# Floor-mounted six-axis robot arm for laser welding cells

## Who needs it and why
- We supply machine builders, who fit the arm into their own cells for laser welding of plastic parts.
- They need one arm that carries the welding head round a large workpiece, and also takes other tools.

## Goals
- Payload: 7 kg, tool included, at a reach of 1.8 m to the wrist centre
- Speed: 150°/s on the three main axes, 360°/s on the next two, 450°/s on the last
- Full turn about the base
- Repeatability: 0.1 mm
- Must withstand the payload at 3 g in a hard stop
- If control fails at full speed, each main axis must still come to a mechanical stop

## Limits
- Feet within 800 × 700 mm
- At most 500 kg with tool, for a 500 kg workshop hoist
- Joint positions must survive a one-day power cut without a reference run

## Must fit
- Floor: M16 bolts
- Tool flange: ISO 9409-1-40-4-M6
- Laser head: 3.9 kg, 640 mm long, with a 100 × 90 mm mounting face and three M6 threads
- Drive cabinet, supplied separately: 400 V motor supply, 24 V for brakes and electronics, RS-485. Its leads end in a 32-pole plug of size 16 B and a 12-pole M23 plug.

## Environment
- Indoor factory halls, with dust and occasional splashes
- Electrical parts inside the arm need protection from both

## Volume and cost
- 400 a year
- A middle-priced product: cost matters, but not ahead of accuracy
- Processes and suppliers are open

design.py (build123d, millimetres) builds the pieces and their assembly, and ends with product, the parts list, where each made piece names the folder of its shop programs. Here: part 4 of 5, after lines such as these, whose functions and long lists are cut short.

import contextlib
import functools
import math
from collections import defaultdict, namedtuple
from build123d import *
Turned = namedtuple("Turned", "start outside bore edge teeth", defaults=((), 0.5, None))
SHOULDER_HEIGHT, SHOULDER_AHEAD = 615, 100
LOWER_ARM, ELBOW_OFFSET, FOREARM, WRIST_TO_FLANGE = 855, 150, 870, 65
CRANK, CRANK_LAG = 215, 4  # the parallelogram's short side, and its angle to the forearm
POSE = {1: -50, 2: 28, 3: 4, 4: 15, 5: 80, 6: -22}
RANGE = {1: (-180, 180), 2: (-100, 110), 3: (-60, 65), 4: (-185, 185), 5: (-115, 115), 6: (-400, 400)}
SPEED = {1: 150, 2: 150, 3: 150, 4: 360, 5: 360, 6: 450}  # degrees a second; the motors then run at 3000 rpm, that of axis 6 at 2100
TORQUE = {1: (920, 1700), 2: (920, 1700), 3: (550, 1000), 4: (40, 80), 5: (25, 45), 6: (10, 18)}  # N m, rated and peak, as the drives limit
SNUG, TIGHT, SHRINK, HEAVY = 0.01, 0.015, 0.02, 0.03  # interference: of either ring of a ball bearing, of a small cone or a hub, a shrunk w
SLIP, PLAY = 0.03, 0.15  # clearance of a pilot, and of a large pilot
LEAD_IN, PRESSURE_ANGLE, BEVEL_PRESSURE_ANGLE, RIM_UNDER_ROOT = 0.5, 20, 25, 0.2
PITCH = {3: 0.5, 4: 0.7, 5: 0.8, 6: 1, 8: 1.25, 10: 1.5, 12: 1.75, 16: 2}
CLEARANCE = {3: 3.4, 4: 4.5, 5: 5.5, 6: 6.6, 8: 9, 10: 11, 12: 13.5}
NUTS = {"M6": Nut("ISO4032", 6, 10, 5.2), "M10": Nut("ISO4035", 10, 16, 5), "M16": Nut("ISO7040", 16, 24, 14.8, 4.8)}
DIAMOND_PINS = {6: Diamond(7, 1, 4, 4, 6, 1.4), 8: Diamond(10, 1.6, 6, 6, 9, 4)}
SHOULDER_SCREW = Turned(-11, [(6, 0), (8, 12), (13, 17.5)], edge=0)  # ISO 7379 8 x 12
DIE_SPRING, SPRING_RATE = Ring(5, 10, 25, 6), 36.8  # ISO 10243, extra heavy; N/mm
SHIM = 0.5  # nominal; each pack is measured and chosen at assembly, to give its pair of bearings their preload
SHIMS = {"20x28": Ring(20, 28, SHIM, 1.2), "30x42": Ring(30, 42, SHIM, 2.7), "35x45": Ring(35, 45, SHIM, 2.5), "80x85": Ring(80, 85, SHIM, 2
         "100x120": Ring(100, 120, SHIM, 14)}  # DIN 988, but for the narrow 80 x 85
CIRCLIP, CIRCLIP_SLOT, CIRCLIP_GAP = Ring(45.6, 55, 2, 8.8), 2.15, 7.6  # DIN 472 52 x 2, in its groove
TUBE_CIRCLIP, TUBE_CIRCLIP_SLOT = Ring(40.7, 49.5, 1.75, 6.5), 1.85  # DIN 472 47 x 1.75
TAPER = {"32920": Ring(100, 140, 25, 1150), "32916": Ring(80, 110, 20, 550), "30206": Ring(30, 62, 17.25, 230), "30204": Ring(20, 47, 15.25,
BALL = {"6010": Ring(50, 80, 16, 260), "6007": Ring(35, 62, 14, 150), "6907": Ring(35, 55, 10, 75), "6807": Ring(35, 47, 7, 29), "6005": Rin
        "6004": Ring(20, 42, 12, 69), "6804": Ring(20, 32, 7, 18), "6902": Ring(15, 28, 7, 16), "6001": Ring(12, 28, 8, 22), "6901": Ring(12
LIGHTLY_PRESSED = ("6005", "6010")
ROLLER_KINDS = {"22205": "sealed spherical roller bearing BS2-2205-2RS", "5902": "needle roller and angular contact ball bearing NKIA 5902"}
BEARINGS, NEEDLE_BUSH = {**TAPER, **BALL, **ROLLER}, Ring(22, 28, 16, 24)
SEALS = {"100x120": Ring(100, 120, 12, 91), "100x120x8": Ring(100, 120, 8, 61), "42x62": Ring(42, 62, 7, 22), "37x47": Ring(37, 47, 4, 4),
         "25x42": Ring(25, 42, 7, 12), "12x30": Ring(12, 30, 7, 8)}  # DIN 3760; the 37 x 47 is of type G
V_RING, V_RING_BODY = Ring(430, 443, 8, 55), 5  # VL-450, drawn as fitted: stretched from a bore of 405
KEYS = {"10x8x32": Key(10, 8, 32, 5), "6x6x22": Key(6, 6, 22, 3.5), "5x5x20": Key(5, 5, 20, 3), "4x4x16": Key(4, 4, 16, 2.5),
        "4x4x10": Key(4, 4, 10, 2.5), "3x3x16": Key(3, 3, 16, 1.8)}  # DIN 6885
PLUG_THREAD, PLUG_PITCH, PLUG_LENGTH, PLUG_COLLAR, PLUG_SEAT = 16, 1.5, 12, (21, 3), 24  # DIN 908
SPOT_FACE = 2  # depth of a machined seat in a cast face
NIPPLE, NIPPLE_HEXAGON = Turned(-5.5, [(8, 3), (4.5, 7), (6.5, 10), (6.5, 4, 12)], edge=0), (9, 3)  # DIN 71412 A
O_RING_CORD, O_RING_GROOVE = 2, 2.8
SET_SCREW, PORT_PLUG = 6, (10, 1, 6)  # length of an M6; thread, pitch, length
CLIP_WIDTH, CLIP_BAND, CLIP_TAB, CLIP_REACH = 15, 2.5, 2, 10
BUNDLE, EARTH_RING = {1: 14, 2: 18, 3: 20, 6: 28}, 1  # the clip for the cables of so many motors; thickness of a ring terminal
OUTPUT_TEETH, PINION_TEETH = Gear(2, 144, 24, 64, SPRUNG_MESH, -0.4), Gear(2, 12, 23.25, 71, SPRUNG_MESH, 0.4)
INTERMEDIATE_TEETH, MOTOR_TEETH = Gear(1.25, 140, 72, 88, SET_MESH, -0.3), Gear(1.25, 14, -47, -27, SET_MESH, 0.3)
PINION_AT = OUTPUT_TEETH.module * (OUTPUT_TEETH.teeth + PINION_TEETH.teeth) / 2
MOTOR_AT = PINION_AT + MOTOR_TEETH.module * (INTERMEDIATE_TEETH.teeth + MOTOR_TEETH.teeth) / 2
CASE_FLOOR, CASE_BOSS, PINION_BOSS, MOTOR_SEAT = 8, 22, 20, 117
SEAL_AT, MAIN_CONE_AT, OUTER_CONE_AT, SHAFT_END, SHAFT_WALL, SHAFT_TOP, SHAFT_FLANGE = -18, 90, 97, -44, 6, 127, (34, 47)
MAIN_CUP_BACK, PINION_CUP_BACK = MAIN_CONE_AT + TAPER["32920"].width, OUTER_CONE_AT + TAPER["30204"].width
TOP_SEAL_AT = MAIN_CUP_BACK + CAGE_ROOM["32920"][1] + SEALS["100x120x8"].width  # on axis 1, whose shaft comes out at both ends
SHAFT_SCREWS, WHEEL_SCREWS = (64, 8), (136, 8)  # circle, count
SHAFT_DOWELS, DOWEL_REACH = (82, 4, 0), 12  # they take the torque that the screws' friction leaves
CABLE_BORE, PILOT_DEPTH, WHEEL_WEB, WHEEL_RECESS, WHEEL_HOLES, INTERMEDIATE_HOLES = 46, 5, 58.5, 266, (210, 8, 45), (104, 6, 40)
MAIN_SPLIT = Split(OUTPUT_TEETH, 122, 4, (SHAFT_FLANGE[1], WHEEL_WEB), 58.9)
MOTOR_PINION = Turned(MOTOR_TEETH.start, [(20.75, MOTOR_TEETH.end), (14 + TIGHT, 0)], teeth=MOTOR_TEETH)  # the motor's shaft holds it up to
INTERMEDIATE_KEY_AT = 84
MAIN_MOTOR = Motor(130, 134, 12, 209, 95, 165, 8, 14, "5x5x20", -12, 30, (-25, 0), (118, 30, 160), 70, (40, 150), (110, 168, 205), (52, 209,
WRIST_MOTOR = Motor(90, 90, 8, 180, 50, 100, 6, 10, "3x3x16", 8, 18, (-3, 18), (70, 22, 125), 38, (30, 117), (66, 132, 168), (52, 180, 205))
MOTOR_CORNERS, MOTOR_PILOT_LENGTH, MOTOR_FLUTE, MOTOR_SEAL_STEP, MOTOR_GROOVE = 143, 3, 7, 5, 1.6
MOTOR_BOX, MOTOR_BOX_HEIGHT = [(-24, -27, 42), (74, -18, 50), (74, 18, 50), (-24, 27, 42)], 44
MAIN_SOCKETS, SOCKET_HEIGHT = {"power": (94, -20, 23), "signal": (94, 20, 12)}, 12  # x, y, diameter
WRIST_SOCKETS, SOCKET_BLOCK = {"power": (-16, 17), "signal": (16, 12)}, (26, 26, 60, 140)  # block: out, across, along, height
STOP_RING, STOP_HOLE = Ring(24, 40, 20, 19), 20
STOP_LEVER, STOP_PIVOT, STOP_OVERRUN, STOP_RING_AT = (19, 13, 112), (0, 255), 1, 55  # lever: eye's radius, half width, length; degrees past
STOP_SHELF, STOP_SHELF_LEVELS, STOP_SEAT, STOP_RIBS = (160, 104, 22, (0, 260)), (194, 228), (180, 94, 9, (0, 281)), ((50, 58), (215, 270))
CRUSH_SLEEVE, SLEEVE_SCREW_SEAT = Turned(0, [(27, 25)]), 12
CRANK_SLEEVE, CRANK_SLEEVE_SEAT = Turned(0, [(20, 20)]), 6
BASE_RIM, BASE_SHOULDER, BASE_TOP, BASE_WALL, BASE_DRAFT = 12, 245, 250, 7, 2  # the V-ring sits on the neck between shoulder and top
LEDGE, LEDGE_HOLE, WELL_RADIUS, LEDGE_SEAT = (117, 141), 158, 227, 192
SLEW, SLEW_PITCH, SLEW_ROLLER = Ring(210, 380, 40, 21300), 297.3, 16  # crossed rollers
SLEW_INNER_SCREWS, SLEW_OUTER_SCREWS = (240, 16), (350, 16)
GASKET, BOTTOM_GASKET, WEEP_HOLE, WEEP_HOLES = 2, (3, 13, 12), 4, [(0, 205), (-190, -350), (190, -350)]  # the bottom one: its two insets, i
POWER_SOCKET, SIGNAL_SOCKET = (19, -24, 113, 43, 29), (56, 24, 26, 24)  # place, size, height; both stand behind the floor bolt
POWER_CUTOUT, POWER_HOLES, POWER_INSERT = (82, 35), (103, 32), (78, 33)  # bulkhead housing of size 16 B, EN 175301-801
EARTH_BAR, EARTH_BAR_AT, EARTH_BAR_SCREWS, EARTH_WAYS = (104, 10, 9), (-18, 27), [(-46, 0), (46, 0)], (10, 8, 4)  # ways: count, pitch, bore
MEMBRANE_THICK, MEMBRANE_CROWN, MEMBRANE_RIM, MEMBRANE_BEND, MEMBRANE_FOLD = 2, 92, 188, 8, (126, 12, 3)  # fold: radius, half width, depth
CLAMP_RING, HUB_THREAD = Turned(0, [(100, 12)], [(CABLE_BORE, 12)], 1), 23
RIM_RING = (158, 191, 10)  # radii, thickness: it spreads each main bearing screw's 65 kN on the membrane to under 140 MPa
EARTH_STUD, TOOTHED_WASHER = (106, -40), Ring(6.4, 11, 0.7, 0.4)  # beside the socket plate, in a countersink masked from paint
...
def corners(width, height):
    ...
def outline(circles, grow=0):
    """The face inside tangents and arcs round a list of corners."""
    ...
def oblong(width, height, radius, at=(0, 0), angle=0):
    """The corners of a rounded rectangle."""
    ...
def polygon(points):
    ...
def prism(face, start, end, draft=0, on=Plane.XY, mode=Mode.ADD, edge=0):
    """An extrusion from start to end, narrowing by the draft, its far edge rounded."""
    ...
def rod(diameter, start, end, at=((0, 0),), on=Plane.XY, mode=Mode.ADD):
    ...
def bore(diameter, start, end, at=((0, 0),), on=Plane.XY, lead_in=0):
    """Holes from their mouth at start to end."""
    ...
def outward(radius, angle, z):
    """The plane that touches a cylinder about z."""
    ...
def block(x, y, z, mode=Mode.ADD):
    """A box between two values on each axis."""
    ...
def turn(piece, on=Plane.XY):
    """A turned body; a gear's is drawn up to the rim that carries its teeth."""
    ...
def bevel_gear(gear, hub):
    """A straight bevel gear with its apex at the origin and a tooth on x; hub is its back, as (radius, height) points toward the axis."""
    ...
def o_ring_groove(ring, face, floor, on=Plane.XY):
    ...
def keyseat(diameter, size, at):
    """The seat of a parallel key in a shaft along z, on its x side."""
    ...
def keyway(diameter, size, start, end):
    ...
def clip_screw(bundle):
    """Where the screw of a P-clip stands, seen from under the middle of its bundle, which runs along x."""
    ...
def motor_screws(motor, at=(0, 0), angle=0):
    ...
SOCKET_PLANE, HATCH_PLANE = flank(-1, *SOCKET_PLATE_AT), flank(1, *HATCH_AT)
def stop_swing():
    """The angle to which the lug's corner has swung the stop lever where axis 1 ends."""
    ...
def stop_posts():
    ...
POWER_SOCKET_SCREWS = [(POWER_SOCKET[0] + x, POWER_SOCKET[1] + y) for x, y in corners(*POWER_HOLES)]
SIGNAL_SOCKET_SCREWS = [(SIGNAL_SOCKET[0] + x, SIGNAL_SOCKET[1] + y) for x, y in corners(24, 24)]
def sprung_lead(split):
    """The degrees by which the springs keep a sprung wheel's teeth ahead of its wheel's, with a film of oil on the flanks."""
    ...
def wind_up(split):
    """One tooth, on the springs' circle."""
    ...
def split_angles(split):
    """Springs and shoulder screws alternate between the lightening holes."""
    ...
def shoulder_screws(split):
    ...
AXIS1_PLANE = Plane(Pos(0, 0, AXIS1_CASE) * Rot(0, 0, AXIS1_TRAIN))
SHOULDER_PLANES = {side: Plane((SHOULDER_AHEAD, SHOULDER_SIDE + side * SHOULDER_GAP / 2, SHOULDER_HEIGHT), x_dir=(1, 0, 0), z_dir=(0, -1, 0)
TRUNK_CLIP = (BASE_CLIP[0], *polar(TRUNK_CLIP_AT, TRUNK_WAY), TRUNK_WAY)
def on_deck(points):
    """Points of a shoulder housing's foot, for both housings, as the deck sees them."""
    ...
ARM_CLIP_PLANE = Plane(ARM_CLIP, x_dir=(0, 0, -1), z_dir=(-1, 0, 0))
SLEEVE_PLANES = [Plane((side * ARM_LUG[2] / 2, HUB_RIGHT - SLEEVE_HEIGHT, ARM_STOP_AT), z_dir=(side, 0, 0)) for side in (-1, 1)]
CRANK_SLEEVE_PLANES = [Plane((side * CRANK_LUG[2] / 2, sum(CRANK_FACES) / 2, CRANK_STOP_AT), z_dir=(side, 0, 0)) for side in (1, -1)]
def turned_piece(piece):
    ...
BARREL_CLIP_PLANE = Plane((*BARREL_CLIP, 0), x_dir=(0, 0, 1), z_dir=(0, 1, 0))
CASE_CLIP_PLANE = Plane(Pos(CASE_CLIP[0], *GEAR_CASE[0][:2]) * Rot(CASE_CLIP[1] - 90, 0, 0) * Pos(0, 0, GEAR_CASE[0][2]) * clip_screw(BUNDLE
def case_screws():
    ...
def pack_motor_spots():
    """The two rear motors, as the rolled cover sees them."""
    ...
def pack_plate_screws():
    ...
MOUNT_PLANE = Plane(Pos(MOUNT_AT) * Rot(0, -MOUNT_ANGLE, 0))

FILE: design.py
def make_motor_housing(motor):
    with BuildPart() as housing:
        if motor is MAIN_MOTOR:
            Box(motor.square, motor.square, motor.length, align=LOW)
            Box(MOTOR_CORNERS, MOTOR_CORNERS, motor.length, rotation=(0, 0, 45), align=LOW, mode=Mode.INTERSECT)
        else:
            prism(outline(oblong(motor.square, motor.square, 8)), 0, motor.length)
            for x, y in motor_screws(motor):
                flute = oblong(30, 30, MOTOR_FLUTE, (x + math.copysign(15 - MOTOR_FLUTE, x), y + math.copysign(15 - MOTOR_FLUTE, y)))
                prism(outline(flute), 0, motor.length, mode=Mode.SUBTRACT)
            bore(5, motor.length, motor.length - 10, MOTOR_REAR_SCREWS)
        prism(outline(oblong(motor.flange, motor.flange, 10)), 0, motor.flange_thick)
        rod(motor.pilot - SLIP, -MOTOR_PILOT_LENGTH, 0)
        o_ring_groove(motor.pilot + MOTOR_SEAL_STEP, 0, MOTOR_GROOVE)
        bore(CLEARANCE[motor.screw], 0, motor.flange_thick, motor_screws(motor))
        bore(motor.stator[0], motor.stator[1] - 6, motor.brake[2])
        bore(motor.nose + 0.06, -MOTOR_PILOT_LENGTH, motor.length)
    return housing.part


def make_motor_stator(motor):
    outside, start, end = motor.stator
    return turned_piece(Turned(start, [(outside - 10, motor.core[0]), (outside, motor.core[1]), (outside - 10, end)], [(motor.rotor + 1.5, end)], 0))


def make_motor_rotor(motor):
    """Magnet drum and shaft; its nose is bored for the pinion."""
    end = motor.resolver[2] - 4
    with BuildPart() as rotor:
        turn(Turned(motor.hollow[0], [(motor.nose, motor.core[0]), (motor.rotor, motor.core[1]), (motor.nose, end)], [(motor.bore, motor.hollow[1]), (0, end)]))
        keyway(motor.bore, motor.key, motor.hollow[0], motor.hollow[1] - 1)
    return rotor.part


def make_motor_brake(motor):
    outside, start, end = motor.brake
    return turned_piece(Turned(start, [(outside, start + 5), (outside - 12, start + 9), (outside, end)], [(motor.nose + 1, end)]))


def make_motor_resolver(motor):
    outside, start, end = motor.resolver
    return turned_piece(Turned(start, [(outside, end)], [(motor.nose + 1, end - 3), (0, end)]))


def make_motor_box():
    """The main motor's cap: it covers the resolver, and carries the two sockets under its overhang."""
    with BuildPart() as box:
        prism(outline(MOTOR_BOX), 0, MOTOR_BOX_HEIGHT, edge=4)
        prism(outline(MOTOR_BOX, -5), 4, MOTOR_BOX_HEIGHT - 4, mode=Mode.SUBTRACT)
        bore(90, 0, 4)
        for x, y, diameter in MAIN_SOCKETS.values():
            rod(diameter, -SOCKET_HEIGHT, 0, [(x, y)])
    return box.part


def socket_mouth(y, angled):
    return Pos(SOCKET_BLOCK[0] / 2 + 1, y, -SOCKET_BLOCK[1] / 2 - SOCKET_HEIGHT) * Rot(180, 0, 0) if angled else Pos(8 + SOCKET_HEIGHT, y) * ALONG_X.location


def make_motor_sockets(angled):
    """The wrist motor's two sockets, on its x side: straight, or angled toward its flange."""
    out, along, across, _ = SOCKET_BLOCK
    with BuildPart() as sockets:
        block((0, out if angled else 8), (-across / 2, across / 2), (-along / 2, along / 2))
        for y, diameter in WRIST_SOCKETS.values():
            rod(diameter, -SOCKET_HEIGHT, 0, on=Plane(socket_mouth(y, angled)))
    return sockets.part


def make_bevel_pinion():
    """Its apex lies at the origin and its shank runs along z, with two keyseats, one for each place of the spur gear."""
    front, back, end = -HOLDER.outside[0][1], -WRIST_GEAR_AT[6] - WRIST_TEETH.end, -WRIST_GEAR_AT[5] + 1
    journal, seat = (15 + SNUG) / 2, (12 + SHRINK) / 2
    with BuildPart() as pinion:
        teeth = bevel_gear(BEVEL_PINION, [(5.5, 40), (8.7, 43), (8.7, front), (journal, front), (journal, back), (seat, back), (seat, end), (0, end)])
        for at in WRIST_GEAR_AT.values():
            keyseat(12, "4x4x10", -at - WRIST_TEETH.end / 2)
        add(teeth)
    return pinion.part

def make_bevel_wheel():
    """Its long hub runs in the side cover's bearing, and is swollen 0.01 into it by the shrink fit on its shaft."""
    front, end, shoulder = (y - WRIST_PINION_AT for y in (*WHEEL_HUB, WHEEL_BEARING_AT - SHIM))
    seat = BALL["6907"].bore / 2
    with BuildPart() as wheel:
        teeth = bevel_gear(BEVEL_WHEEL, [(36, 13), (21, 14), (21, shoulder), (seat, shoulder), (seat, end - LEAD_IN), (seat - LEAD_IN, end), (0, end)])
        rod(34, front, shoulder)
        bore(20, front, end, lead_in=0.3)
        keyway(20, "6x6x22", front, end)
        add(teeth)
    return wheel.part


def make_idler_bevel():
    """Cut on its shaft, which runs in the hollow trunnion's needles and carries the axis 6 bevel wheel."""
    back, shoulder, end = TILT_RECESS[1] - 0.7, WHEEL_HUB[0] - SHIM, WHEEL_HUB[1]
    track, seat = NEEDLE_BUSH.bore / 2, (20 + SHRINK) / 2
    with BuildPart() as gear:
        teeth = bevel_gear(IDLER_BEVEL, [(16.5, back), (track, back), (track, shoulder), (seat, shoulder), (seat, end - LEAD_IN), (seat - LEAD_IN, end), (0, end)])
        keyseat(20, "6x6x22", BEVEL_KEY_AT)
        add(teeth)
    return gear.part


def make_spindle_bevel():
    with BuildPart() as gear:
        teeth = bevel_gear(SPINDLE_BEVEL, [(11, 22), (11, 29), (8.5, 30), (0, 30)])
        rod(16, SPINDLE_HUB[0], 20)
        bore(12, *SPINDLE_HUB)
        keyway(12, "4x4x16", *SPINDLE_HUB)
        add(teeth)
    return gear.part


def make_power_socket():
    x, y, width, height, depth = POWER_SOCKET
    with BuildPart() as socket:
        prism(outline(oblong(width, height, 3, (x, y))), 0, 4)
        prism(outline(oblong(width - 20, height, 4, (x, y))), 0, depth)
        prism(outline(oblong(*POWER_INSERT, 3, (x, y))), 0, -SOCKET_TAIL)
        prism(outline(oblong(*POWER_INSERT, 3, (x, y))), depth, depth - 12, mode=Mode.SUBTRACT)
        bore(CLEARANCE[4], 0, 4, POWER_SOCKET_SCREWS)
    return socket.part


def make_signal_socket():
    x, y, _, depth = SIGNAL_SOCKET
    with BuildPart() as socket:
        prism(outline(oblong(31, 31, 3, (x, y))), 0, 4)
        rod(23, 0, depth, [(x, y)])
        rod(19, 0, -SOCKET_TAIL, [(x, y)])
        bore(19, depth, depth - 12, [(x, y)])
        bore(CLEARANCE[3], 0, 4, SIGNAL_SOCKET_SCREWS)
    return socket.part


def make_battery():
    return turned_piece(Turned(-BATTERY[1] / 2, [(BATTERY[0], BATTERY[1] / 2)], edge=1))


def make_laser_head():
    """Focusing block with its lens rings in front, collimator and fibre plug behind, and the cross-jet fitting below."""
    under = -HEAD[2] / 2
    with BuildPart() as head:
        Box(*HEAD)
        chamfer(head.edges().filter_by(Axis.Z), 5)
        turn(COLLIMATOR, ALONG_X)
        prism(outline(oblong(HEAD[0], HEAD[1] + 4, 3)), under, under - 6)
        prism(polygon([(45, under - 6), (0, under - 6), (0, under - 48), (14, under - 48)]), -45, -25, on=Plane.XZ)
        rod(16, -70, 0, [(37, under - 13)], ALONG_X)
        bore(6, -under, -under - 12, HEAD_SCREWS + HEAD_DOWELS)
    return head.part


def make_laser_nozzle():
    with BuildPart() as nozzle:
        turn(NOZZLE, ALONG_X)
    return nozzle.part


# ======================================================================================================================
# Parts list
# ======================================================================================================================
ORANGE, STEEL, BLACK = "#f5821e paint", "steel", "blackened steel"
IRON, CAST_ALUMINIUM, ALUMINIUM = "ductile iron", "aluminium A356", "aluminium 6061-T6"
GEAR_STEEL, SHAFT_STEEL = "case-hardening steel 16MnCr5", "alloy steel 42CrMo4"
MADE = {
    (IRON, ORANGE): ["Base", "Gear pan", "Turning frame", "Right housing", "Left housing", "Crank"],
    (CAST_ALUMINIUM, ORANGE): ["Right cover", "Left cover", "Lower arm", "Parallel rod", "Elbow housing", "Motor flange", "Forearm tube", "Wrist fork"],
    (GEAR_STEEL, STEEL): ["Output wheel", "Pinion shaft", "Intermediate wheel", "Motor pinion", "Tube wheel", "Axis 4 pinion shaft", "Axis 4 wheel", "Long pinion",
                          "Short pinion", "Axis 5 wheel", "Axis 6 wheel", "Wrist gear", "Outer shaft gear", "Sprung wheel", "Axis 4 sprung wheel"],
    (SHAFT_STEEL, STEEL): ["Output shaft", "Axis 1 shaft", "Outer shaft", "Inner shaft", "Trunnion", "Hollow trunnion", "Tool flange"],
    (SHAFT_STEEL, ORANGE): ["Elbow journal", "Tube spindle"],
    (SHAFT_STEEL, BLACK): ["Crank pin", "Rod pin", "Stop pin"],
    ("wear steel 450 HB", BLACK): ["Rim ring"],
    ("structural steel S355", STEEL): ["Cone spacer"],
    ("structural steel S355", BLACK): ["Stop lever"],
    ("steel C45", BLACK): ["Clamp ring", "Bearing carrier", "Crank spacer", "Rod spacer", "Pinion holder"],
    ("steel DC01", BLACK): ["Membrane"],
    ("steel DC01", ORANGE): ["Socket plate", "Hatch"],
    ("aluminium 5052-H32", ORANGE): ["Bottom plate", "Arm cover", "Pack plate", "Axis 4 plate"],
    ("aluminium 5052-H32", "aluminium"): ["Board shelf"],
    (ALUMINIUM, ORANGE): ["Wrist cover", "Tilt housing", "Tool adapter"],
    (ALUMINIUM, "#1414e6 paint"): ["Head bracket"],
    (ALUMINIUM, "#e6d21e paint"): ["Spacer disc"],
    (ALUMINIUM, "aluminium"): ["Cheek ring"],
    ("aluminium 1050-H14", "aluminium"): ["Crush sleeve", "Crank sleeve"],
    ("rubber NBR", "black rubber"): ["Hatch gasket", "Socket gasket", "Bottom gasket"],
    ("PA6", "black plastic"): ["Cable guide"],
    ("PC-ABS", "#f5821e plastic"): ["Deck cover", "Pack cover", "Axis 4 cap"],
    ("FR4", "green plastic"): ["Measuring board"],
}
PIECES = {name: {"folder": name.lower().replace(" ", "_"), "material": material, "finish": finish} for (material, finish), names in MADE.items() for name in names}


def buy(piece, name, grams=None, finish=STEEL, material="steel", threads=()):
    PIECES[piece] = {"bought": name, "finish": finish}
    if grams:
        PIECES[piece].update(grams=round(grams, 1), material=material, threads=list(threads))
    return piece


def thread(size, start, end, at=((0, 0),), male=False, pitch=None):
    return [{"male": male, "d": size, "pitch": pitch or PITCH[size], "from": [x, y, start], "to": [x, y, end]} for x, y in at]


def buy_motor(kind, name, rear_threads, **grams):
    finishes = {"stator": "copper", "rotor": STEEL, "brake": BLACK, "resolver": "black plastic"}
    for part, mass in grams.items():
        buy(f"{kind} {part.replace('_', ' ')}", name, mass, finishes.get(part, ORANGE), "steel" if part in finishes else "aluminium", rear_threads * (part == "housing"))


buy_motor("Main motor", "AC servo motor 400 V 2.5 kW, 8 N m at 3000 rpm, with 24 V brake, resolver and thermistor", [],
          housing=2600, stator=5200, rotor=2800, brake=1300, resolver=200, box=700)
buy_motor("Wrist motor", "AC servo motor 400 V 0.4 kW, 1.3 N m at 3000 rpm, with 24 V brake, resolver and thermistor",
          thread(5, WRIST_MOTOR.length, WRIST_MOTOR.length - 10, MOTOR_REAR_SCREWS),
          housing=1100, stator=1100, rotor=600, brake=400, resolver=150, sockets=60, angled_sockets=100)
buy("Main bearing outer ring", "crossed roller bearing 210x380x40, bolted, sealed and greased", 0.5 * SLEW.grams, threads=thread(12, 0, SLEW.width, bolt_circle(*SLEW_OUTER_SCREWS)))
buy("Main bearing inner ring", "crossed roller bearing 210x380x40, bolted, sealed and greased", 0.5 * SLEW.grams)
# The bevel gears come from a gear works, cut to these sizes and lapped in pairs.
buy("Bevel pinion", "bevel pinion shaft m1.25, 12 teeth, case-hardened and lapped", 220)
buy("Bevel wheel", "bevel wheel m1.25, 60 teeth, case-hardened and lapped", 270)
buy("Idler bevel", "bevel gear shaft m1.5, 25 teeth, case-hardened and lapped", 165)
buy("Spindle bevel", "bevel gear m1.5, 20 teeth, case-hardened and lapped", 40)
buy("Locknut", "bearing lock nut KMK 15 M75x2, with locking insert", 330, threads=thread(LOCKNUT[0], 0, LOCKNUT[3], pitch=LOCKNUT[1]))
buy("Oil plug", "screw plug DIN 908 M16x1.5 with sealing ring", 22, BLACK, threads=thread(PLUG_THREAD, 0, -PLUG_LENGTH, male=True, pitch=PLUG_PITCH))
buy("Board standoff", f"STANDOFF M3x{BOARD_POST}", finish="zinc steel")
buy("Clinch nut", "CLINCH M5", finish="zinc steel")
buy("Washer", "ISO7089 M16")
buy("Toothed washer", "serrated lock washer DIN 6798 A 6.4", TOOTHED_WASHER.grams, "zinc steel", "spring steel")
buy("V-ring", "V-ring seal VL-450, nitrile, for shafts of 425 to 475", V_RING.grams, "black rubber", "rubber NBR")
buy("Countersunk screw M6x16", "ISO10642 M6x16", finish=BLACK)
buy("Countersunk screw M10x30", "ISO10642 M10x30", finish=BLACK)
buy("Shoulder screw", "shoulder screw ISO 7379 8x12, thread M6", 12, BLACK, threads=thread(6, 0, SHOULDER_SCREW.start, male=True))
for spring_piece in ("Main die spring", "Axis 4 die spring"):
    buy(spring_piece, f"die spring ISO 10243 10x25, extra heavy, {SPRING_RATE} N/mm, free length {DIE_SPRING.width}", DIE_SPRING.grams, "yellow paint", "spring steel")
buy("Port plug", "flush screw plug M10x1 x 6, hexagon socket, with sealing coat", 3, ORANGE, threads=thread(PORT_PLUG[0], 0, -PORT_PLUG[2], male=True, pitch=PORT_PLUG[1]))
buy("Closing disc", "closing disc DIN 470 35", 15, ORANGE)
buy("Circlip", "bore circlip DIN 472 52 x 2, groove 55 x 2.15", CIRCLIP.grams, BLACK, "spring steel")
buy("Tube circlip", "bore circlip DIN 472 47 x 1.75, groove 49.5 x 1.85", TUBE_CIRCLIP.grams, BLACK, "spring steel")
buy("Riser standoff", "hexagon standoff M5x60, male-female", 40, threads=thread(5, 0, -8, male=True) + thread(5, RISER_POST, RISER_POST - 11))
buy("Battery", "lithium battery pack 3.6 V 8.5 Ah, C cell with leads", 55, "blue plastic")
buy("Power socket", "heavy-duty socket, 32 poles and leading earth contact, 500 V 16 A, bulkhead housing size 16 B", 290, "grey paint", "aluminium")
buy("Signal socket", "M23 flange socket, 12 poles", 70, "nickel", "brass")
buy("Laser head", "laser welding head for plastics, with collimator, fibre plug and nozzle", 3700, "#e6e114 paint", "aluminium",
    thread(6, HEAD[2] / 2, HEAD[2] / 2 - 12, HEAD_SCREWS))
buy("Laser nozzle", PIECES["Laser head"]["bought"], 200, "#e11414 paint", "aluminium")
buy("Stop ring", "polyurethane buffer ring 24 x 40 x 20, 90 Shore A", STOP_RING.grams, "black rubber", "TPU")
buy("Grease nipple", "grease nipple DIN 71412 A M8", 4, BLACK, threads=thread(8, 0, NIPPLE.start, male=True))
buy("Needle bush", "drawn cup needle roller bearing HK 2216, 22x28x16", NEEDLE_BUSH.grams)
buy("Earth bar", "brass earth bar, 10 ways of 6 mm2", 70, "brass", "brass", thread(5, 0, EARTH_BAR[2], EARTH_BAR_SCREWS))
buy("Set screw", f"ISO4026 M6x{SET_SCREW}", finish=BLACK)

# ======================================================================================================================
# Assembly: every fitting step places a copy on its body, and enters it in the order
# ======================================================================================================================
PLACES, BODIES, JOINS, ORDER, HOLDS, SOCKETS = defaultdict(list), defaultdict(list), [], [], {}, {}
JOINTS, COUPLES, LOOPS, DRIVES, STOPS, SPRINGS = [], [], [], [], [], []
BENCHES = [ORDER]
X, Y, Z = Vector(1, 0, 0), Vector(0, 1, 0), Vector(0, 0, 1)
OVER = Rot(180, 0, 0)


def point(place, *local):
    return [round(v, 3) for v in (place * Pos(Vector(*local))).position]


def direction(place, local=Z):
    return [round(v, 6) for v in (place * Pos(local)).position - place.position]


def up(height):
    return Pos(0, 0, height)


def copy(piece, body, place):
    PLACES[piece].append(place)
    BODIES[body].append(f"{piece}-{len(PLACES[piece])}")
    return BODIES[body][-1]


def step(copies, place, way=Z, travel=120):
    """way is the side that the copies come from, as the place sees it, or a list of moves from there outward."""
    move = {"path": [direction(place, leg) for leg in way]} if isinstance(way, list) else {"from": direction(place, way), "travel": travel}
    BENCHES[-1].append({"put": copies, **(move if BENCHES[-1] else {})})
    return copies


def fit(piece, body, place, way=Z, travel=120):
    return step([copy(piece, body, place)], place, way, travel)[0]


def fit_all(piece, body, place, spots, travel=40):
    return step([copy(piece, body, place * Pos(x, y)) for x, y in spots], place, Z, travel)


def press(seat, *copies):
    JOINS.extend([name, seat, "press"] for name in copies)


@contextlib.contextmanager
def unit(name, place, way=Z, travel=200):
    """What is fitted inside is built on the bench, and then goes in as one."""
    BENCHES.append([])
    yield
    ORDER.append({"group": name, "steps": BENCHES.pop()})
    step(["@" + name], place, way, travel)


def facing(place, height, spots, side):
    """A plane at a height and its spots, seen from above (1) or from below (-1)."""
    return place * up(height) * Rot(90 - 90 * side, 0, 0), [(x, side * y) for x, y in spots]


def screws(size, length, body, place, seat, spots=((0, 0),), side=1, lift=0, aside=None):
    """With a lift, each screw is brought in at that height, from aside or else from its own y side."""
    piece = buy(f"Screw M{size}x{length}", f"ISO4762 M{size}x{length}", finish=BLACK)
    if lift:
        return [fit(piece, body, place * Pos(x, y, seat), [Z * lift, aside or Y * y * 1.5]) for x, y in spots]
    return fit_all(piece, body, *facing(place, seat, spots, side), length + 5)


def dowels(diameter, length, body, place, foot, spots, side=1):
    return fit_all(buy(f"Dowel {diameter}x{length}", f"ISO2338 {diameter}x{length}"), body, *facing(place, foot, spots, side))


def diamond_pin(size, body, place, shoulder, spots, side=1):
    """It stands on the second spot, and is relieved toward the round dowel on the first."""
    pin, (seat, ((x0, y0), (x, y))) = DIAMOND_PINS[size], facing(place, shoulder, spots, side)
    piece = buy(f"Diamond pin {size}", f"diamond locating pin DIN 6321 C {size}x{pin.height}, hardened", pin.grams)
    return fit(piece, body, seat * Pos(x, y) * Rot(0, 0, math.degrees(math.atan2(y - y0, x - x0))), Z, 40)


def nuts(size, body, place, seat, spots=((0, 0),)):
    return fit_all(buy(f"Nut {size}", f"{NUTS[size].standard} {size}"), body, *facing(place, seat, spots, -1), 24)


def shim(size, body, place, way=Z):
    return fit(buy(f"Shim {size}", f"steel shim washers {size}x{SHIM}", SHIMS[size].grams), body, place, way, 40)


def key(size, body, shaft, diameter, at, way=X):
    grams = 0.0075 * math.prod(KEYS[size][:3])
    return fit(buy(f"Key {size}", f"parallel key DIN 6885 A {size}", grams), body, shaft * Pos(diameter / 2 - KEYS[size].depth, 0, at), way, 10)


def bearing_rings(number):
    """The inner and the outer ring; of a taper bearing, the cone with its rollers and the cup."""
    ring = BEARINGS[number]
    clearance = "C3" if number in LIGHTLY_PRESSED else "C4"
    kind = ROLLER_KINDS.get(number) or (f"taper roller bearing {number}" if number in TAPER else f"sealed ball bearing {number}-2RS {clearance}")
    name = f"{kind}, {ring.bore}x{ring.outside}x{ring.width}"
    outer = ring.grams * (0.3 if number in TAPER else 0.45)
    return buy(f"Bearing {number} inner ring", name, ring.grams - outer), buy(f"Bearing {number} outer ring", name, outer)


def bearing(number, inner_body, outer_body, place, way=Z, travel=120):
    """Both rings go in at one step, though in the elbow a taper bearing's cup goes in before its cone."""
    return step([copy(ring, body, place) for ring, body in zip(bearing_rings(number), (inner_body, outer_body))], place, way, travel)


def press_cone(shaft, number, body, place):
    press(shaft, fit(bearing_rings(number)[0], body, place, -Z))


def press_cups(housing, place, end):
    """The two cups of a main gear set, into its case (0) or its lid (1)."""
    for number, x in (("32920", 0), ("30204", PINION_AT)):
        press(housing, fit(bearing_rings(number)[1], "frame", place * Pos(x, 0) * CUP_BACKS[number][end], Z, 60))


def seal(size, body, place, way=Z):
    ring = SEALS[size]
    name = f"shaft seal {'DIN 3760' if ring.width >= 7 else 'G'} {ring.bore}x{ring.outside}x{ring.width} FKM"
    return fit(buy(f"Shaft seal {size}", name, ring.grams, "black rubber", "rubber FKM"), body, place, way)


def o_ring(inside, body, place, way=Z, cord=O_RING_CORD):
    return fit(buy(f"O-ring {inside}x{cord}", f"ORING {inside}x{cord}", finish="black rubber"), body, place, way, 60)


def clip(name, body, place, bundle, x=0, y=0, angle=0, sheet=None, thick=0):
    """On a sheet, its screw goes into a clinch nut. It is entered with the piece that carries it, but closed only once its cables or cell lie in it."""
    place = place * Pos(x, y) * Rot(0, 0, angle)
    if sheet:
        press(sheet, fit("Clinch nut", body, place * clip_screw(bundle) * up(-thick) * OVER, Z, 10))
    piece = buy(f"Cable clip {bundle}", f"P-clip {bundle} mm, band {CLIP_WIDTH} wide, rubber-lined steel, M5", bundle, "zinc steel")
    HOLDS[name] = {"by": fit(piece, body, place, Z, 15), "at": point(place, 0, 0, bundle / 2 + CLIP_BAND), "along": direction(place, X)}
    screws(5, 8 if sheet else 10, body, place * clip_screw(bundle), CLIP_TAB)
    return HOLDS[name]["by"]


def stop_pin(seat, body, place, piece="Stop ring", on=None):
    """A headed pin, pressed into its seat through a buffer ring or the stop lever."""
    held = fit(piece, on or body, place, Z, 30)
    press(seat, fit("Stop pin", body, place, Z, 60))
    return held


def fit_split(split, piece, spring, body, place):
    """The springs, the sprung wheel and its shoulder screws, on their wheel."""
    side, length = math.copysign(1, split.web[1] - split.web[0]), DIE_SPRING.width - wind_up(split)
    seats = [place * Rot(0, 0, angle) * Pos(split.radius, -length / 2, split.parting) * ALONG_Y.location for angle in split_angles(split)[0]]
    for name, seat in zip(step([copy(spring, body, seat) for seat in seats], place, Z * side, 80), seats):
        SPRINGS.append({"copy": name, "from": [body, point(seat)], "to": [body, point(seat, 0, 0, length)]})
    ahead = place * Rot(0, 0, sprung_lead(split))
    fit(piece, body, ahead, Z * side)
    fit_all("Shoulder screw", body, *facing(ahead, split.parting, shoulder_screws(split), -side))


def between_halves(split, place):
    """Where a pinion finds the gaps of a split wheel."""
    return place * Rot(0, 0, sprung_lead(split) / 2)


def meshed(place, gear, mate_place, mate):
    """The place of a gear, turned so that its teeth lie in the gaps of its mate."""
    def toward(a, b):
        x, y, _ = (a.inverse() * b * up(1)).position
        return math.degrees(math.atan2(y, x))

    return place * Rot(0, 0, (toward(place, mate_place) + (toward(mate_place, place) * mate.teeth + 180) / gear.teeth) % (360 / gear.teeth))


def hinge(body, on, place, axis=Z):
    JOINTS.append({"name": body, "type": "hinge", "on": on, "moves": body, "at": point(place), "axis": direction(place, axis)})


def couple(follows, drive, gear, driver, between, sense=-1):
    COUPLES.append({"follows": follows, "drive": drive, "ratio": sense * driver.teeth / gear.teeth, "between": list(between)})


def loop(bodies, place):
    LOOPS.append({"between": list(bodies), "at": point(place), "axis": direction(place)})


def keyed(bodies, place):
    loop(bodies, place)


FLOOR = Location()
HATCH_PLACE, SOCKET_PLACE = HATCH_PLANE.location * up(GASKET), SOCKET_PLANE.location * up(GASKET)
DRAWER = HATCH_PLACE * Pos(SHELF_AT) * ALONG_X.location.inverse()
DRAWER_EARTH = DRAWER * ALONG_X.location * Pos(*SHELF_EARTH, -SHELF[2]) * OVER
EARTH_BAR_PLACE = SOCKET_PLACE * Pos(EARTH_BAR_AT) * OVER
FRAME = Rot(0, 0, 90 + POSE[1])
ARM = FRAME * Pos(SHOULDER_AHEAD, 0, SHOULDER_HEIGHT) * Rot(0, POSE[2], 0)
ELBOW = ARM * up(LOWER_ARM) * Rot(0, POSE[3], 0) * up(ELBOW_OFFSET)
FORK = ELBOW * Pos(FOREARM, 0, 0) * Rot(POSE[4], 0, 0)
TILT = FORK * Rot(0, POSE[5], 0)
SPINDLE = TILT * Rot(POSE[6], 0, 0) * Rot(0, 90, 0)
FLANGE = SPINDLE * up(WRIST_TO_FLANGE)
LASER = FLANGE * up(MOUNT_FACE) * Rot(0, 180, 0) * Rot(0, 0, 180) * MOUNT_PLANE.location.inverse()
CASE = ELBOW * ALONG_X.location
TUBE = CASE * Rot(0, 0, POSE[4])
CRANK_PLACE = ARM * Rot(0, POSE[3] - CRANK_LAG, 0) * Plane((0, 0, 0), x_dir=-X, z_dir=Y).location
AXES = {1: ("base", "frame", up(LEDGE[1] + SLEW.width / 2), Z), 2: ("frame", "lower arm", ARM * Pos(0, HUB_RIGHT, 0), Y), 3: ("lower arm", "elbow", ARM * up(LOWER_ARM), Y),
        4: ("elbow", "forearm", CASE, Z), 5: ("forearm", "wrist", TILT, Y), 6: ("wrist", "flange", SPINDLE, Z)}
CUP_BACKS = {"32920": (up(0), up(MAIN_CUP_BACK) * OVER), "30204": (up(CASE_FLOOR), up(PINION_CUP_BACK) * OVER)}  # in a main gear set's case, and in its lid

# The wrist's two trains, from the tilt housing and the spindle back to the long shafts
SIDES = {5: Plane((0, 0, 0), x_dir=Z, z_dir=-Y).location, 6: ALONG_Y.location}
SIDE_SHAFTS = {5: TILT * SIDES[5], 6: meshed(TILT * SIDES[6], IDLER_BEVEL, SPINDLE * OVER, SPINDLE_BEVEL)}
HOLDERS = {axis: FORK * Pos(0, side * WRIST_PINION_AT, 0) * Rot(0, -90, 0) for axis, side in ((5, -1), (6, 1))}
WRIST_PINIONS = {axis: meshed(place, BEVEL_PINION, SIDE_SHAFTS[axis] * up(WRIST_PINION_AT), BEVEL_WHEEL) for axis, place in HOLDERS.items()}
LONG_SHAFTS = {axis: meshed(TUBE, WRIST_TEETH, WRIST_PINIONS[axis] * OVER, WRIST_TEETH) for axis in (5, 6)}


def fit_motor(axis, body, seat, pinion_piece, blank, wheel):
    """A servomotor with its pinion; wheel is the (joint, copy, place, teeth) that it drives."""
    motor, kind = (MAIN_MOTOR, "Main motor") if axis <= 3 else (WRIST_MOTOR, "Wrist motor")
    rotor, shaft = f"axis {axis} rotor", meshed(seat, blank.teeth, *wheel[2:])
    if axis <= 3:
        extra, rear = "box", seat * up(motor.length)
        SOCKETS[axis] = {name: rear * Pos(x, y, -SOCKET_HEIGHT) * OVER for name, (x, y, _) in MAIN_SOCKETS.items()}
    else:
        extra, rear = "angled sockets" if axis == 4 else "sockets", seat * Pos(motor.square / 2, 0, SOCKET_BLOCK[3])
        SOCKETS[axis] = {name: rear * socket_mouth(y, axis == 4) for name, (y, _) in WRIST_SOCKETS.items()}
    with unit(f"axis {axis} motor", seat, [Z * 26, X * 25, Z * 60] if axis == 1 else Z, 60):
        pinion = fit(pinion_piece, rotor, shaft)
        key(motor.key, rotor, shaft, motor.bore, motor.key_at)
        parts = [copy(f"{kind} {part}", body, seat) for part in ("housing", "stator", "brake", "resolver")]
        parts += [copy(f"{kind} {extra}", body, rear), copy(f"{kind} rotor", rotor, shaft)]
        step(parts, seat, Z, 40)
        o_ring(motor.pilot + MOTOR_SEAL_STEP, body, seat * up(MOTOR_GROOVE - O_RING_CORD / 2), -Z)
    press(parts[-1], pinion)  # chilled and slid in, so that no force passes the motor's bearings
    screws(motor.screw, 25 if axis <= 3 else 16, body, seat, motor.flange_thick, motor_screws(motor), lift=26 if axis == 1 else 90 * (axis <= 3))
    SOCKETS[axis]["on"] = parts[-2]
    hinge(rotor, body, seat)
    couple(rotor, wheel[0], blank.teeth, wheel[3], (pinion, wheel[1]))
    DRIVES.append({"joint": f"axis {axis}", "by": [parts[1], parts[-1]], "rated": TORQUE[axis][0], "peak": TORQUE[axis][1], "speed": SPEED[axis], "brake": True,
                   **({"with": f"axis {axis - 1}"} if axis in (3, 5, 6) else {})})


def fit_gear_set(axis, case, place, body, output):
    """Seal, bearings, shafts and wheels of a main gearbox; gives the wheel that its motor drives."""
    pinion_body, pinion = f"axis {axis} pinion", meshed(place * Pos(PINION_AT, 0), PINION_TEETH, between_halves(MAIN_SPLIT, output), OUTPUT_TEETH)
    press(case, seal("100x120", "frame", place * up(SEAL_AT)))
    press_cups(case, place, 0)
    # Each shaft gets its cones on the bench press. The pinion's lower cone lies under the wheel's rim, so a yoke lifts both shafts into their cups in mesh.
    with unit(f"axis {axis} output", place):
        shaft = fit("Axis 1 shaft" if axis == 1 else "Output shaft", body, output)
        wheel = fit("Output wheel", body, output)
        screws(10, 25, body, output, WHEEL_WEB, bolt_circle(*WHEEL_SCREWS))
        fit_split(MAIN_SPLIT, "Sprung wheel", "Main die spring", body, output)
        shim("100x120", body, place * up(MAIN_CONE_AT - SHIM))
        for back in CUP_BACKS["32920"][::-1]:
            press_cone(shaft, "32920", body, place * back)
        press(shaft, wheel, *dowels(8, 2 * DOWEL_REACH, body, output, SHAFT_END + DOWEL_REACH, bolt_circle(*SHAFT_DOWELS), -1))
        with unit(f"axis {axis} intermediate", place, X, 120):
            pinion_shaft = fit("Pinion shaft", pinion_body, pinion)
            press_cone(pinion_shaft, "30204", pinion_body, pinion * CUP_BACKS["30204"][0])
            key("6x6x22", pinion_body, pinion, 20, INTERMEDIATE_KEY_AT)
            intermediate = fit("Intermediate wheel", pinion_body, pinion)
            shim("20x28", pinion_body, pinion * up(OUTER_CONE_AT - SHIM))
            press_cone(pinion_shaft, "30204", pinion_body, pinion * CUP_BACKS["30204"][1])
    if axis > 1:
        screws(10, 70, body, output, SHAFT_WALL, bolt_circle(*SHAFT_SCREWS))
    press(pinion_shaft, intermediate)
    hinge(pinion_body, "frame", pinion * up(CASE_BOSS))
    couple(pinion_body, "crank" if axis == 3 else f"axis {axis}", PINION_TEETH, OUTPUT_TEETH, (pinion_shaft, wheel), -1 if axis == 3 else 1)
    return pinion_body, intermediate, pinion, INTERMEDIATE_TEETH


def build_turntable(gears):
    """Main bearing, axis 1 gearbox and shoulder housings are screwed together on a stand, where the pan's underside is free."""
    pan = fit("Gear pan", "frame", FRAME)
    step([copy("Main bearing outer ring", "base", up(LEDGE[1])), copy("Main bearing inner ring", "frame", gears * up(LEDGE[1] - AXIS1_CASE))], FLOOR, -Z)
    screws(12, 60, "frame", gears, LEDGE[1] - AXIS1_CASE, bolt_circle(*SLEW_INNER_SCREWS), -1)
    wheel = fit_gear_set(1, pan, gears, "base", up(AXIS1_CASE))
    press("Axis 1 shaft-1", fit("Cable guide", "base", up(AXIS1_CASE), Z, 220))
    press(pan, *dowels(8, 20, "frame", FRAME, PAN_UNDER, DECK_DOWELS[:1]), diamond_pin(8, "frame", FRAME, PAN_JOINT, DECK_DOWELS))
    with unit("shoulder frame", FRAME):
        frame = fit("Turning frame", "frame", FRAME)
        press(frame, seal("100x120x8", "frame", gears * up(TOP_SEAL_AT) * OVER))
        press_cups(frame, gears, 1)
        for hand, side, spots in (("Right", -1, on_deck(HOUSING_DOWELS)[:2]), ("Left", 1, on_deck(HOUSING_DOWELS)[2:])):
            with unit(f"{hand.lower()} housing", FRAME, Z, 120):
                housing = fit(f"{hand} housing", "frame", FRAME * SHOULDER_PLANES[side].location)
                press(housing, *dowels(8, 20, "frame", FRAME, DECK_PAD + 10, spots[:1], -1), diamond_pin(8, "frame", FRAME, DECK_PAD, spots, -1))
        screws(12, 45, "frame", FRAME, HOUSING_BOLT_SEAT, on_deck(HOUSING_BOLTS), -1)
    screws(8, 55, "frame", FRAME, DECK_SCREW_SEAT, DECK_SCREWS)
    fit_all("Countersunk screw M10x30", "frame", *facing(FRAME, PAN_UNDER, LOBE_SCREWS, -1))
    return wheel

def build_axis_1():
    gears = FRAME * AXIS1_PLANE.location
    base, shelf = fit("Base", "base", FLOOR), up(STOP_SHELF_LEVELS[1])
    lever = stop_pin(base, "base", shelf * Pos(STOP_PIVOT), "Stop lever", "stop lever")
    hinge("stop lever", "base", shelf * Pos(*STOP_PIVOT, STOP_RING.width / 2))
    JOINTS[-1]["range"] = [-stop_swing(), stop_swing()]
    for spot, end in zip(stop_posts(), JOINTS[-1]["range"]):
        STOPS.append({"joint": "stop lever", "at": end, "between": [lever, stop_pin(base, "base", shelf * Pos(spot))]})
    press(base, fit("V-ring", "base", up(BASE_SHOULDER), Z, 20))
    with unit("turntable", FLOOR):
        wheel = build_turntable(gears)
    # Shaft, membrane and clamp ring are a numbered set, whose dowel holes were reamed with the three screwed together.
    # The shaft's dowels centre the membrane, and only then is its rim screwed down with the bearing.
    rim, hub = LEDGE[0] - MEMBRANE_THICK, AXIS1_CASE + SHAFT_END - MEMBRANE_THICK
    fit("Membrane", "base", up(LEDGE[0]), -Z, 160)
    fit("Clamp ring", "base", up(hub) * OVER, Z, 160)
    screws(10, 35, "base", FLOOR, hub - CLAMP_RING.outside[0][1], bolt_circle(*SHAFT_SCREWS), -1)
    fit("Rim ring", "base", up(rim) * OVER, Z, 160)
    screws(12, 60, "base", FLOOR, rim - RIM_RING[2], bolt_circle(*SLEW_OUTER_SCREWS), -1)
    fit_all("Oil plug", "frame", FRAME * up(DECK_TOP - 1), DECK_PLUGS)
    fit_motor(1, "frame", gears * Pos(MOTOR_AT, 0, MOTOR_SEAT), "Motor pinion", MOTOR_PINION, wheel)
    clip("trunk", "frame", FRAME * up(DECK_PAD), *TRUNK_CLIP)
    for name, spot in DECK_CLIPS.items():
        clip(name, "frame", FRAME * up(DECK_TOP), *spot)
    riser = FRAME * SHOULDER_PLANES[-1].location * Pos(*RISER_AT, -PEDESTAL_THICK) * OVER
    fit("Riser standoff", "frame", riser, Z, 15)
    clip("riser", "frame", riser * up(RISER_POST) * Rot(0, 0, 90) * clip_screw(BUNDLE[3]).inverse(), BUNDLE[3])


def build_shoulder():
    hub, inside = ARM * ALONG_Y.location, ARM * ARM_CLIP_PLANE.location
    with unit("lower arm and crank", ARM, Z, 400):
        fit("Lower arm", "lower arm", ARM)
        for end, flank_plane in zip(RANGE[2], SLEEVE_PLANES):
            sleeve = fit("Crush sleeve", "lower arm", ARM * flank_plane.location, Z, 30)
            screws(6, 25, "lower arm", ARM * flank_plane.location, SLEEVE_SCREW_SEAT)
            STOPS.append({"joint": "axis 2", "at": end - POSE[2], "between": [sleeve, "Right housing-1"]})
        for end, flank_plane in zip(RANGE[3], CRANK_SLEEVE_PLANES):
            sleeve = fit("Crank sleeve", "lower arm", ARM * flank_plane.location, Z, 30)
            screws(5, 16, "lower arm", ARM * flank_plane.location, CRANK_SLEEVE_SEAT)
            STOPS.append({"joint": "axis 3", "at": end - POSE[3], "between": [sleeve, "Crank-1"]})
        with unit("crank and carrier", hub, Z, 120):  # the anvil reaches the inner ring through the carrier's bore
            carrier = fit("Bearing carrier", "lower arm", hub)
            inner, outer = bearing("6010", "crank", "lower arm", CRANK_PLACE * up(THIRD_BEARING_AT))
            press(carrier, outer)
            press(fit("Crank", "crank", CRANK_PLACE), inner)
        screws(6, 25, "lower arm", hub, HUB_SLOT[1], bolt_circle(*CARRIER_SCREWS), -1)
        clip("arm", "lower arm", inside, BUNDLE[3])
    for axis, side, hand, body, bundle in ((2, -1, "Right", "lower arm", BUNDLE[1]), (3, 1, "Left", "crank", BUNDLE[2])):
        plane = FRAME * SHOULDER_PLANES[side].location
        flip = Rot(90 + 90 * side, 0, 0)
        gears, output = plane * Rot(0, 0, SHOULDER_TRAIN) * flip, plane * Rot(0, 0, -POSE[2] - (POSE[3] - CRANK_LAG) * (axis == 3)) * flip
        wheel = fit_gear_set(axis, f"{hand} housing-1", gears, body, output)
        press(f"{hand} housing-1", *dowels(8, 20, "frame", plane, side * (10 - HOUSING_JOINT), COVER_DOWELS[:1], -side),
              diamond_pin(8, "frame", plane, -side * HOUSING_JOINT, COVER_DOWELS, -side))
        with unit(f"{hand.lower()} cover", plane, Z * -side, 120):
            press_cups(fit(f"{hand} cover", "frame", plane), gears, 1)
        screws(8, 40, "frame", plane, -side * COVER_SCREW_SEAT, COVER_SCREWS, -side)
        fit("Oil plug", "frame", plane * outward(*COVER_FILLER[:2], -side * COVER_FILLER[2]).location, Z, 15)
        fit("Oil plug", "frame", plane * Pos(*COVER_PLUG[:2], -side * COVER_PLUG[2]) * flip, Z, 15)
        for x, y, z in HOUSING_PLUGS:
            fit("Oil plug", "frame", plane * Pos(x, y, -side * (z + SPOT_FACE)) * flip * OVER, Z, 15)
        fit_motor(axis, "frame", gears * Pos(MOTOR_AT, 0, MOTOR_SEAT), "Motor pinion", MOTOR_PINION, wheel)
        screw = plane * Pos(*COVER_CLIP_SCREW, -side * COVER_FACE) * Rot(0, 90 + 90 * side, 180)
        clip(f"{hand.lower()} cover", "frame", screw * clip_screw(bundle).inverse(), bundle)
    hinge("crank", "frame", CRANK_PLACE * up(SHOULDER_SIDE + SHOULDER_GAP / 2))


def build_tilt_housing(fork):
    """The bare tilt housing slides into the fork with the flange spindle; trunnions, seals and bearing follow along axis 5."""
    with unit("tilt housing", FORK, X):
        housing = fit("Tilt housing", "wrist", TILT)
        rear = bearing("6001", "flange", "wrist", SPINDLE * up(SPINDLE_BEARINGS[0]), -Z)
        with unit("flange spindle", SPINDLE):
            spindle = fit("Tool flange", "flange", SPINDLE)
            lip = seal("25x42", "wrist", SPINDLE * up(TILT_NOSE[0]) * OVER)
            front = bearing("6004", "flange", "wrist", SPINDLE * up(SPINDLE_BEARINGS[1]), -Z)
            key("4x4x16", "flange", SPINDLE, 12, SPINDLE_KEY_AT)
            bevel = fit("Spindle bevel", "flange", SPINDLE * OVER)
        nuts("M10", "flange", SPINDLE, SPINDLE_BEARINGS[0])
    press(housing, rear[1], front[1], lip)
    press(spindle, rear[0], front[0], bevel)
    for axis, piece in ((5, "Trunnion"), (6, "Hollow trunnion")):
        place, cheek = TILT * SIDES[axis], FORK * SIDES[axis] * Rot(0, 0, 90 if axis == 5 else -90)
        with unit(piece.lower(), place):
            trunnion = fit(piece, "wrist", place)
            press(trunnion, *dowels(4, 12, "wrist", place, TILT_WIDTH / 2 - 12, bolt_circle(*TRUNNION_DOWELS)))
            if axis == 6:
                press(trunnion, fit("Needle bush", "wrist", place * up(NEEDLE_BUSH_AT), -Z))
                idler = fit("Idler bevel", "idler bevel", SIDE_SHAFTS[6], -Z)
        screws(4, 10, "wrist", place, TRUNNION_SCREW_SEAT, corners(*TRUNNION_SCREWS))
        with unit(f"axis {axis} cheek ring", cheek):
            ring = fit("Cheek ring", "forearm", cheek)
            if axis == 6:
                inner, outer = bearing("6807", "wrist", "forearm", cheek * up(TILT_BEARING_AT), -Z)
                press(trunnion, inner)
                press(ring, outer)
            press(ring, seal("37x47", "forearm", cheek * up(TILT_SEAL_AT), -Z))
        press(fork, ring)
    hinge("idler bevel", "wrist", SIDE_SHAFTS[6] * up(NEEDLE_BUSH_AT + NEEDLE_BUSH.width / 2))
    couple("idler bevel", "axis 6", IDLER_BEVEL, SPINDLE_BEVEL, (idler, bevel), 1)


def build_wrist():
    """Fork, pinions and tilt housing, with the inner long shaft; gives the spur gear that the outer shaft drives."""
    fork, pinions, gears = fit("Wrist fork", "forearm", FORK), {}, {}
    o_ring(TUBE_POCKET, "forearm", TUBE * up(TUBE_END - 0.4 * WRIST_CORD), -Z, WRIST_CORD)
    build_tilt_housing(fork)
    for axis, place in WRIST_PINIONS.items():
        body, (_, front) = f"axis {axis} pinion", HOLDER.outside[0]
        with unit(f"axis {axis} holder", place):
            pinions[axis] = fit("Bevel pinion", body, place)
            near = bearing("5902", body, "forearm", place * up(-front), Z, 140)
            holder = fit("Pinion holder", "forearm", HOLDERS[axis] * OVER, -Z, 140)
            far = bearing("6902", body, "forearm", place * up(-HOLDER.start - BALL["6902"].width))
        press(holder, near[1], far[1])
        press(pinions[axis], near[0], far[0])
        hinge(body, "forearm", place * up(-front))
    for axis, shaft_body, body in ((5, "wrist", "wrist"), (6, "idler bevel", "idler wheel")):
        place, cover = SIDE_SHAFTS[axis], FORK * SIDES[axis]
        shim("20x28", shaft_body, place * up(WHEEL_HUB[0] - SHIM))  # the packs before and behind a wheel set the bevel meshes
        key("6x6x22", shaft_body, place, 20, BEVEL_KEY_AT, [X * 6, Z * 40])
        wheel = fit("Bevel wheel", body, place * up(WRIST_PINION_AT))
        shim("35x45", body, place * up(WHEEL_BEARING_AT - SHIM))
        inner, outer = bearing("6907", body, "forearm", place * up(WHEEL_BEARING_AT))
        press(wheel, inner)
        if axis == 5:
            press("Trunnion-1", wheel)
        press(fit("Wrist cover", "forearm", cover), outer)
        screws(4, 12, "forearm", cover, SIDE_COVER_SEAT, bolt_circle(*SIDE_COVER_SCREWS))
        couple(f"axis {axis} pinion", "axis 5" if axis == 5 else body, BEVEL_PINION, BEVEL_WHEEL, (pinions[axis], wheel), 1 if axis == 5 else -1)
    hinge("idler wheel", "forearm", SIDE_SHAFTS[6] * up(WHEEL_BEARING_AT))
    keyed(("idler wheel", "idler bevel"), SIDE_SHAFTS[6] * Pos(10, 0, BEVEL_KEY_AT))
    with unit("inner shaft", TUBE, -Z, 60):
        shaft = fit("Inner shaft", "inner shaft", LONG_SHAFTS[6])
        key("4x4x10", "inner shaft", LONG_SHAFTS[6], INNER_SHAFT[0], INNER_KEYS[1])
        gear = fit("Wrist gear", "inner shaft", LONG_SHAFTS[6] * up(FOREARM + WRIST_GEAR_AT[6]))
        inner, outer = bearing("6901", "inner shaft", "forearm", TUBE * up(TUBE_END - FORK_SPIGOT))
    press(shaft, gear, inner)
    press(fork, outer)
    for axis, place in WRIST_PINIONS.items():
        key("4x4x10", f"axis {axis} pinion", place, 12, -WRIST_GEAR_AT[axis] - WRIST_TEETH.end / 2, [X * 4, Z * 40])
        gears[axis] = fit("Wrist gear", f"axis {axis} pinion", place * OVER * up(WRIST_GEAR_AT[axis]), -Z, 40)
        press(pinions[axis], gears[axis])
    hinge("inner shaft", "forearm", TUBE * up(TUBE_END))
    couple("inner shaft", "axis 6 pinion", WRIST_TEETH, WRIST_TEETH, (gear, gears[6]), 1)
    return gears[5]


def build_upper_arm():
    housing = fit("Elbow housing", "elbow", ELBOW)
    front = bearing("32916", "forearm", "elbow", CASE * up(FRONT_CUP_AT))
    lip = seal("100x120", "elbow", CASE * up(BARREL_SEAL_AT) * OVER, -Z)
    spindle = fit("Tube spindle", "forearm", TUBE, Z, 300)
    fit("Cone spacer", "forearm", TUBE, -Z, 250)
    shim("80x85", "forearm", TUBE * up(CONE_SPACER.start - SHIM), [Z * -90])
    rear = bearing("32916", "forearm", "elbow", CASE * up(REAR_CUP_AT) * OVER)
    press(spindle, front[0], rear[0])

    # Axis 4: 128/16 x 125/20 = 50 to 1
    pinion = meshed(CASE * Pos(-AXIS4_PINION_AT, 0), AXIS4_PINION_TEETH, between_halves(AXIS4_SPLIT, TUBE), TUBE_TEETH)
    with unit("axis 4 intermediate", CASE, -Z):
        pinion_shaft = fit("Axis 4 pinion shaft", "axis 4 pinion", pinion)
        key("4x4x16", "axis 4 pinion", pinion, 15, AXIS4_KEY_AT)
        wheels = {4: ("axis 4 pinion", fit("Axis 4 wheel", "axis 4 pinion", pinion), pinion, AXIS4_WHEEL_TEETH)}
        near = bearing("6001", "axis 4 pinion", "elbow", pinion * up(GEAR_FLOOR))
        far = bearing("6901", "axis 4 pinion", "elbow", pinion * up(AXIS4_PINION_SHAFT.start), -Z)  # slim enough for the tube wheel's teeth to pass
    key("10x8x32", "forearm", TUBE, 80, TUBE_KEY_AT, [X * 8, Z * -80])
    with unit("tube wheel", TUBE, -Z):
        tube_wheel = fit("Tube wheel", "forearm", TUBE)
        fit_split(AXIS4_SPLIT, "Axis 4 sprung wheel", "Axis 4 die spring", "forearm", TUBE)
    press(spindle, tube_wheel)
    fit("Locknut", "forearm", TUBE * up(TUBE_WHEEL.start) * OVER, Z, 30)
    press(pinion_shaft, near[0], far[0], wheels[4][1])
    press(housing, front[1], rear[1], near[1], lip)
    hinge("axis 4 pinion", "elbow", pinion * up(GEAR_FLOOR))
    couple("axis 4 pinion", "axis 4", AXIS4_PINION_TEETH, TUBE_TEETH, (pinion_shaft, tube_wheel))

    # Tube, long shafts and wrist
    tube = fit("Forearm tube", "forearm", TUBE)
    screws(8, 25, "forearm", TUBE, TUBE_START + TUBE_SCREW_SEAT, bolt_circle(*TUBE_SCREWS))
    with unit("outer shaft", TUBE, Z, FOREARM):
        shaft = fit("Outer shaft", "outer shaft", LONG_SHAFTS[5])
        inner, outer = bearing("6005", "outer shaft", "forearm", TUBE * up(TUBE_BEARING_AT))
        key("4x4x16", "outer shaft", LONG_SHAFTS[5], OUTER_SHAFT[0], OUTER_KEYS[0])
        key("4x4x10", "outer shaft", LONG_SHAFTS[5], OUTER_SHAFT[0], OUTER_KEYS[1])
    JOINS.append([fit("Tube circlip", "forearm", TUBE * up(TUBE_CIRCLIP_AT), Z, 60), tube, "snap"])
    gear = fit("Outer shaft gear", "outer shaft", LONG_SHAFTS[5] * up(FOREARM + WRIST_GEAR_AT[5]))  # drawn on by a rod through the shaft
    press(shaft, inner, gear)
    press(tube, outer, *dowels(4, 12, "forearm", TUBE, TUBE_END - 6, WRIST_DOWELS[:1]), diamond_pin(6, "forearm", TUBE, TUBE_END, WRIST_DOWELS))
    with unit("wrist", TUBE, Z, FOREARM):
        driven = build_wrist()
    screws(5, 25, "forearm", TUBE, FOREARM + FORK_COLLAR, WRIST_SCREWS, lift=30)
    for side in SIDES.values():
        fit("Set screw", "forearm", FORK * Pos(HOLDER_SCREW_AT, 0) * side * up(WRIST_PINION_AT + HOLDER.outside[0][0] / 2 + SET_SCREW), Z, 15)
        fit("Port plug", "forearm", FORK * Pos(HOLDER_PORT_AT, 0) * side * up(TUBE_FLATS / 2), Z, 15)
    hinge("outer shaft", "forearm", TUBE * up(TUBE_WALL_AT[1]))
    couple("outer shaft", "axis 5 pinion", WRIST_TEETH, WRIST_TEETH, (gear, driven), 1)

    # Axis 5: 160/16 x 60/12 = 50 to 1. Axis 6: 154/22 x 60/12 x 20/25 = 28 to 1. Each rear wheel is keyed to its long shaft.
    hubs, hub_bearings = {}, {5: ("6007", "forearm", TUBE * up(TUBE_SPINDLE.start), Z), 6: ("6804", "elbow", CASE * up(AXIS6_WHEEL.start), -Z)}
    for axis, teeth, body, sizes, keys in ((5, AXIS5_WHEEL_TEETH, "outer shaft", OUTER_SHAFT, OUTER_KEYS), (6, AXIS6_WHEEL_TEETH, "inner shaft", INNER_SHAFT, INNER_KEYS)):
        name, (number, *seat) = f"axis {axis} wheel", hub_bearings[axis]
        with unit(f"{name} and bearing", LONG_SHAFTS[axis], -Z, 120):
            wheels[axis] = name, fit(name.capitalize(), name, LONG_SHAFTS[axis]), LONG_SHAFTS[axis] * OVER, teeth
            hubs[axis] = bearing(number, name, *seat)
            press(wheels[axis][1], hubs[axis][0])
        if axis == 5:  # the seal goes over the inner shaft's empty keyseat on a sleeve
            press(wheels[axis][1], seal("12x30", name, LONG_SHAFTS[5] * up(AXIS5_WHEEL.bore[0][1]) * OVER))
            key("4x4x16", "inner shaft", LONG_SHAFTS[6], INNER_SHAFT[0], INNER_KEYS[0])
        hinge(name, "elbow", CASE * up(teeth.start), -Z)
        keyed((name, body), LONG_SHAFTS[axis] * Pos(sizes[0] / 2, 0, keys[0]))
    press(spindle, hubs[5][1])
    press(housing, *dowels(8, 20, "elbow", CASE, GEAR_JOINT + 10, GEAR_CASE_DOWELS[:1], -1), diamond_pin(8, "elbow", CASE, GEAR_JOINT, GEAR_CASE_DOWELS, -1))
    press(fit("Motor flange", "elbow", CASE, -Z), far[1], hubs[6][1])
    screws(6, 60, "elbow", CASE, PACK_SCREW_SEAT, case_screws(), -1)
    screws(6, 30, "elbow", CASE, BULGE_SCREW_SEAT, GEAR_CASE_SCREWS, -1)
    fit_all("Oil plug", "elbow", *facing(CASE, PACK_SEAT, [CASE_PLUG], -1))

    # Motors and their caps
    seat = CASE * Pos(-AXIS4_MOTOR_AT, 0, AXIS4_SEAT)
    fit_motor(4, "elbow", seat, "Long pinion", LONG_PINION, wheels[4])
    fit("Axis 4 plate", "elbow", seat * up(WRIST_MOTOR.length), Z, 40)
    fit("Axis 4 cap", "elbow", seat * up(WRIST_MOTOR.length + AXIS4_PLATE_THICK), Z, 40)
    screws(AXIS4_CAP.size, 12, "elbow", seat, WRIST_MOTOR.length + AXIS4_PLATE_THICK + AXIS4_CAP.seat, AXIS4_CAP.screws)
    pack = CASE * up(PACK_SEAT) * Rot(0, 0, PACK_ROLL)
    for (axis, piece, blank), spot in zip(((5, "Long pinion", LONG_PINION), (6, "Short pinion", SHORT_PINION)), pack_motor_spots()):
        fit_motor(axis, "elbow", pack * Pos(spot) * OVER, piece, blank, wheels[axis])
    plate = pack * OVER * up(WRIST_MOTOR.length)
    fit("Pack plate", "elbow", plate, Z, 40)
    screws(5, 14, "elbow", plate, PACK_PLATE_THICK, pack_plate_screws())
    fit("Pack cover", "elbow", plate * up(PACK_PLATE_THICK), Z, 40)
    screws(PACK_COVER.size, 8, "elbow", plate, PACK_PLATE_THICK + PACK_COVER.seat, PACK_COVER.screws)
    clip("barrel", "elbow", ELBOW * BARREL_CLIP_PLANE.location, BUNDLE[3])
    clip("case", "elbow", ELBOW * CASE_CLIP_PLANE.location, BUNDLE[2])
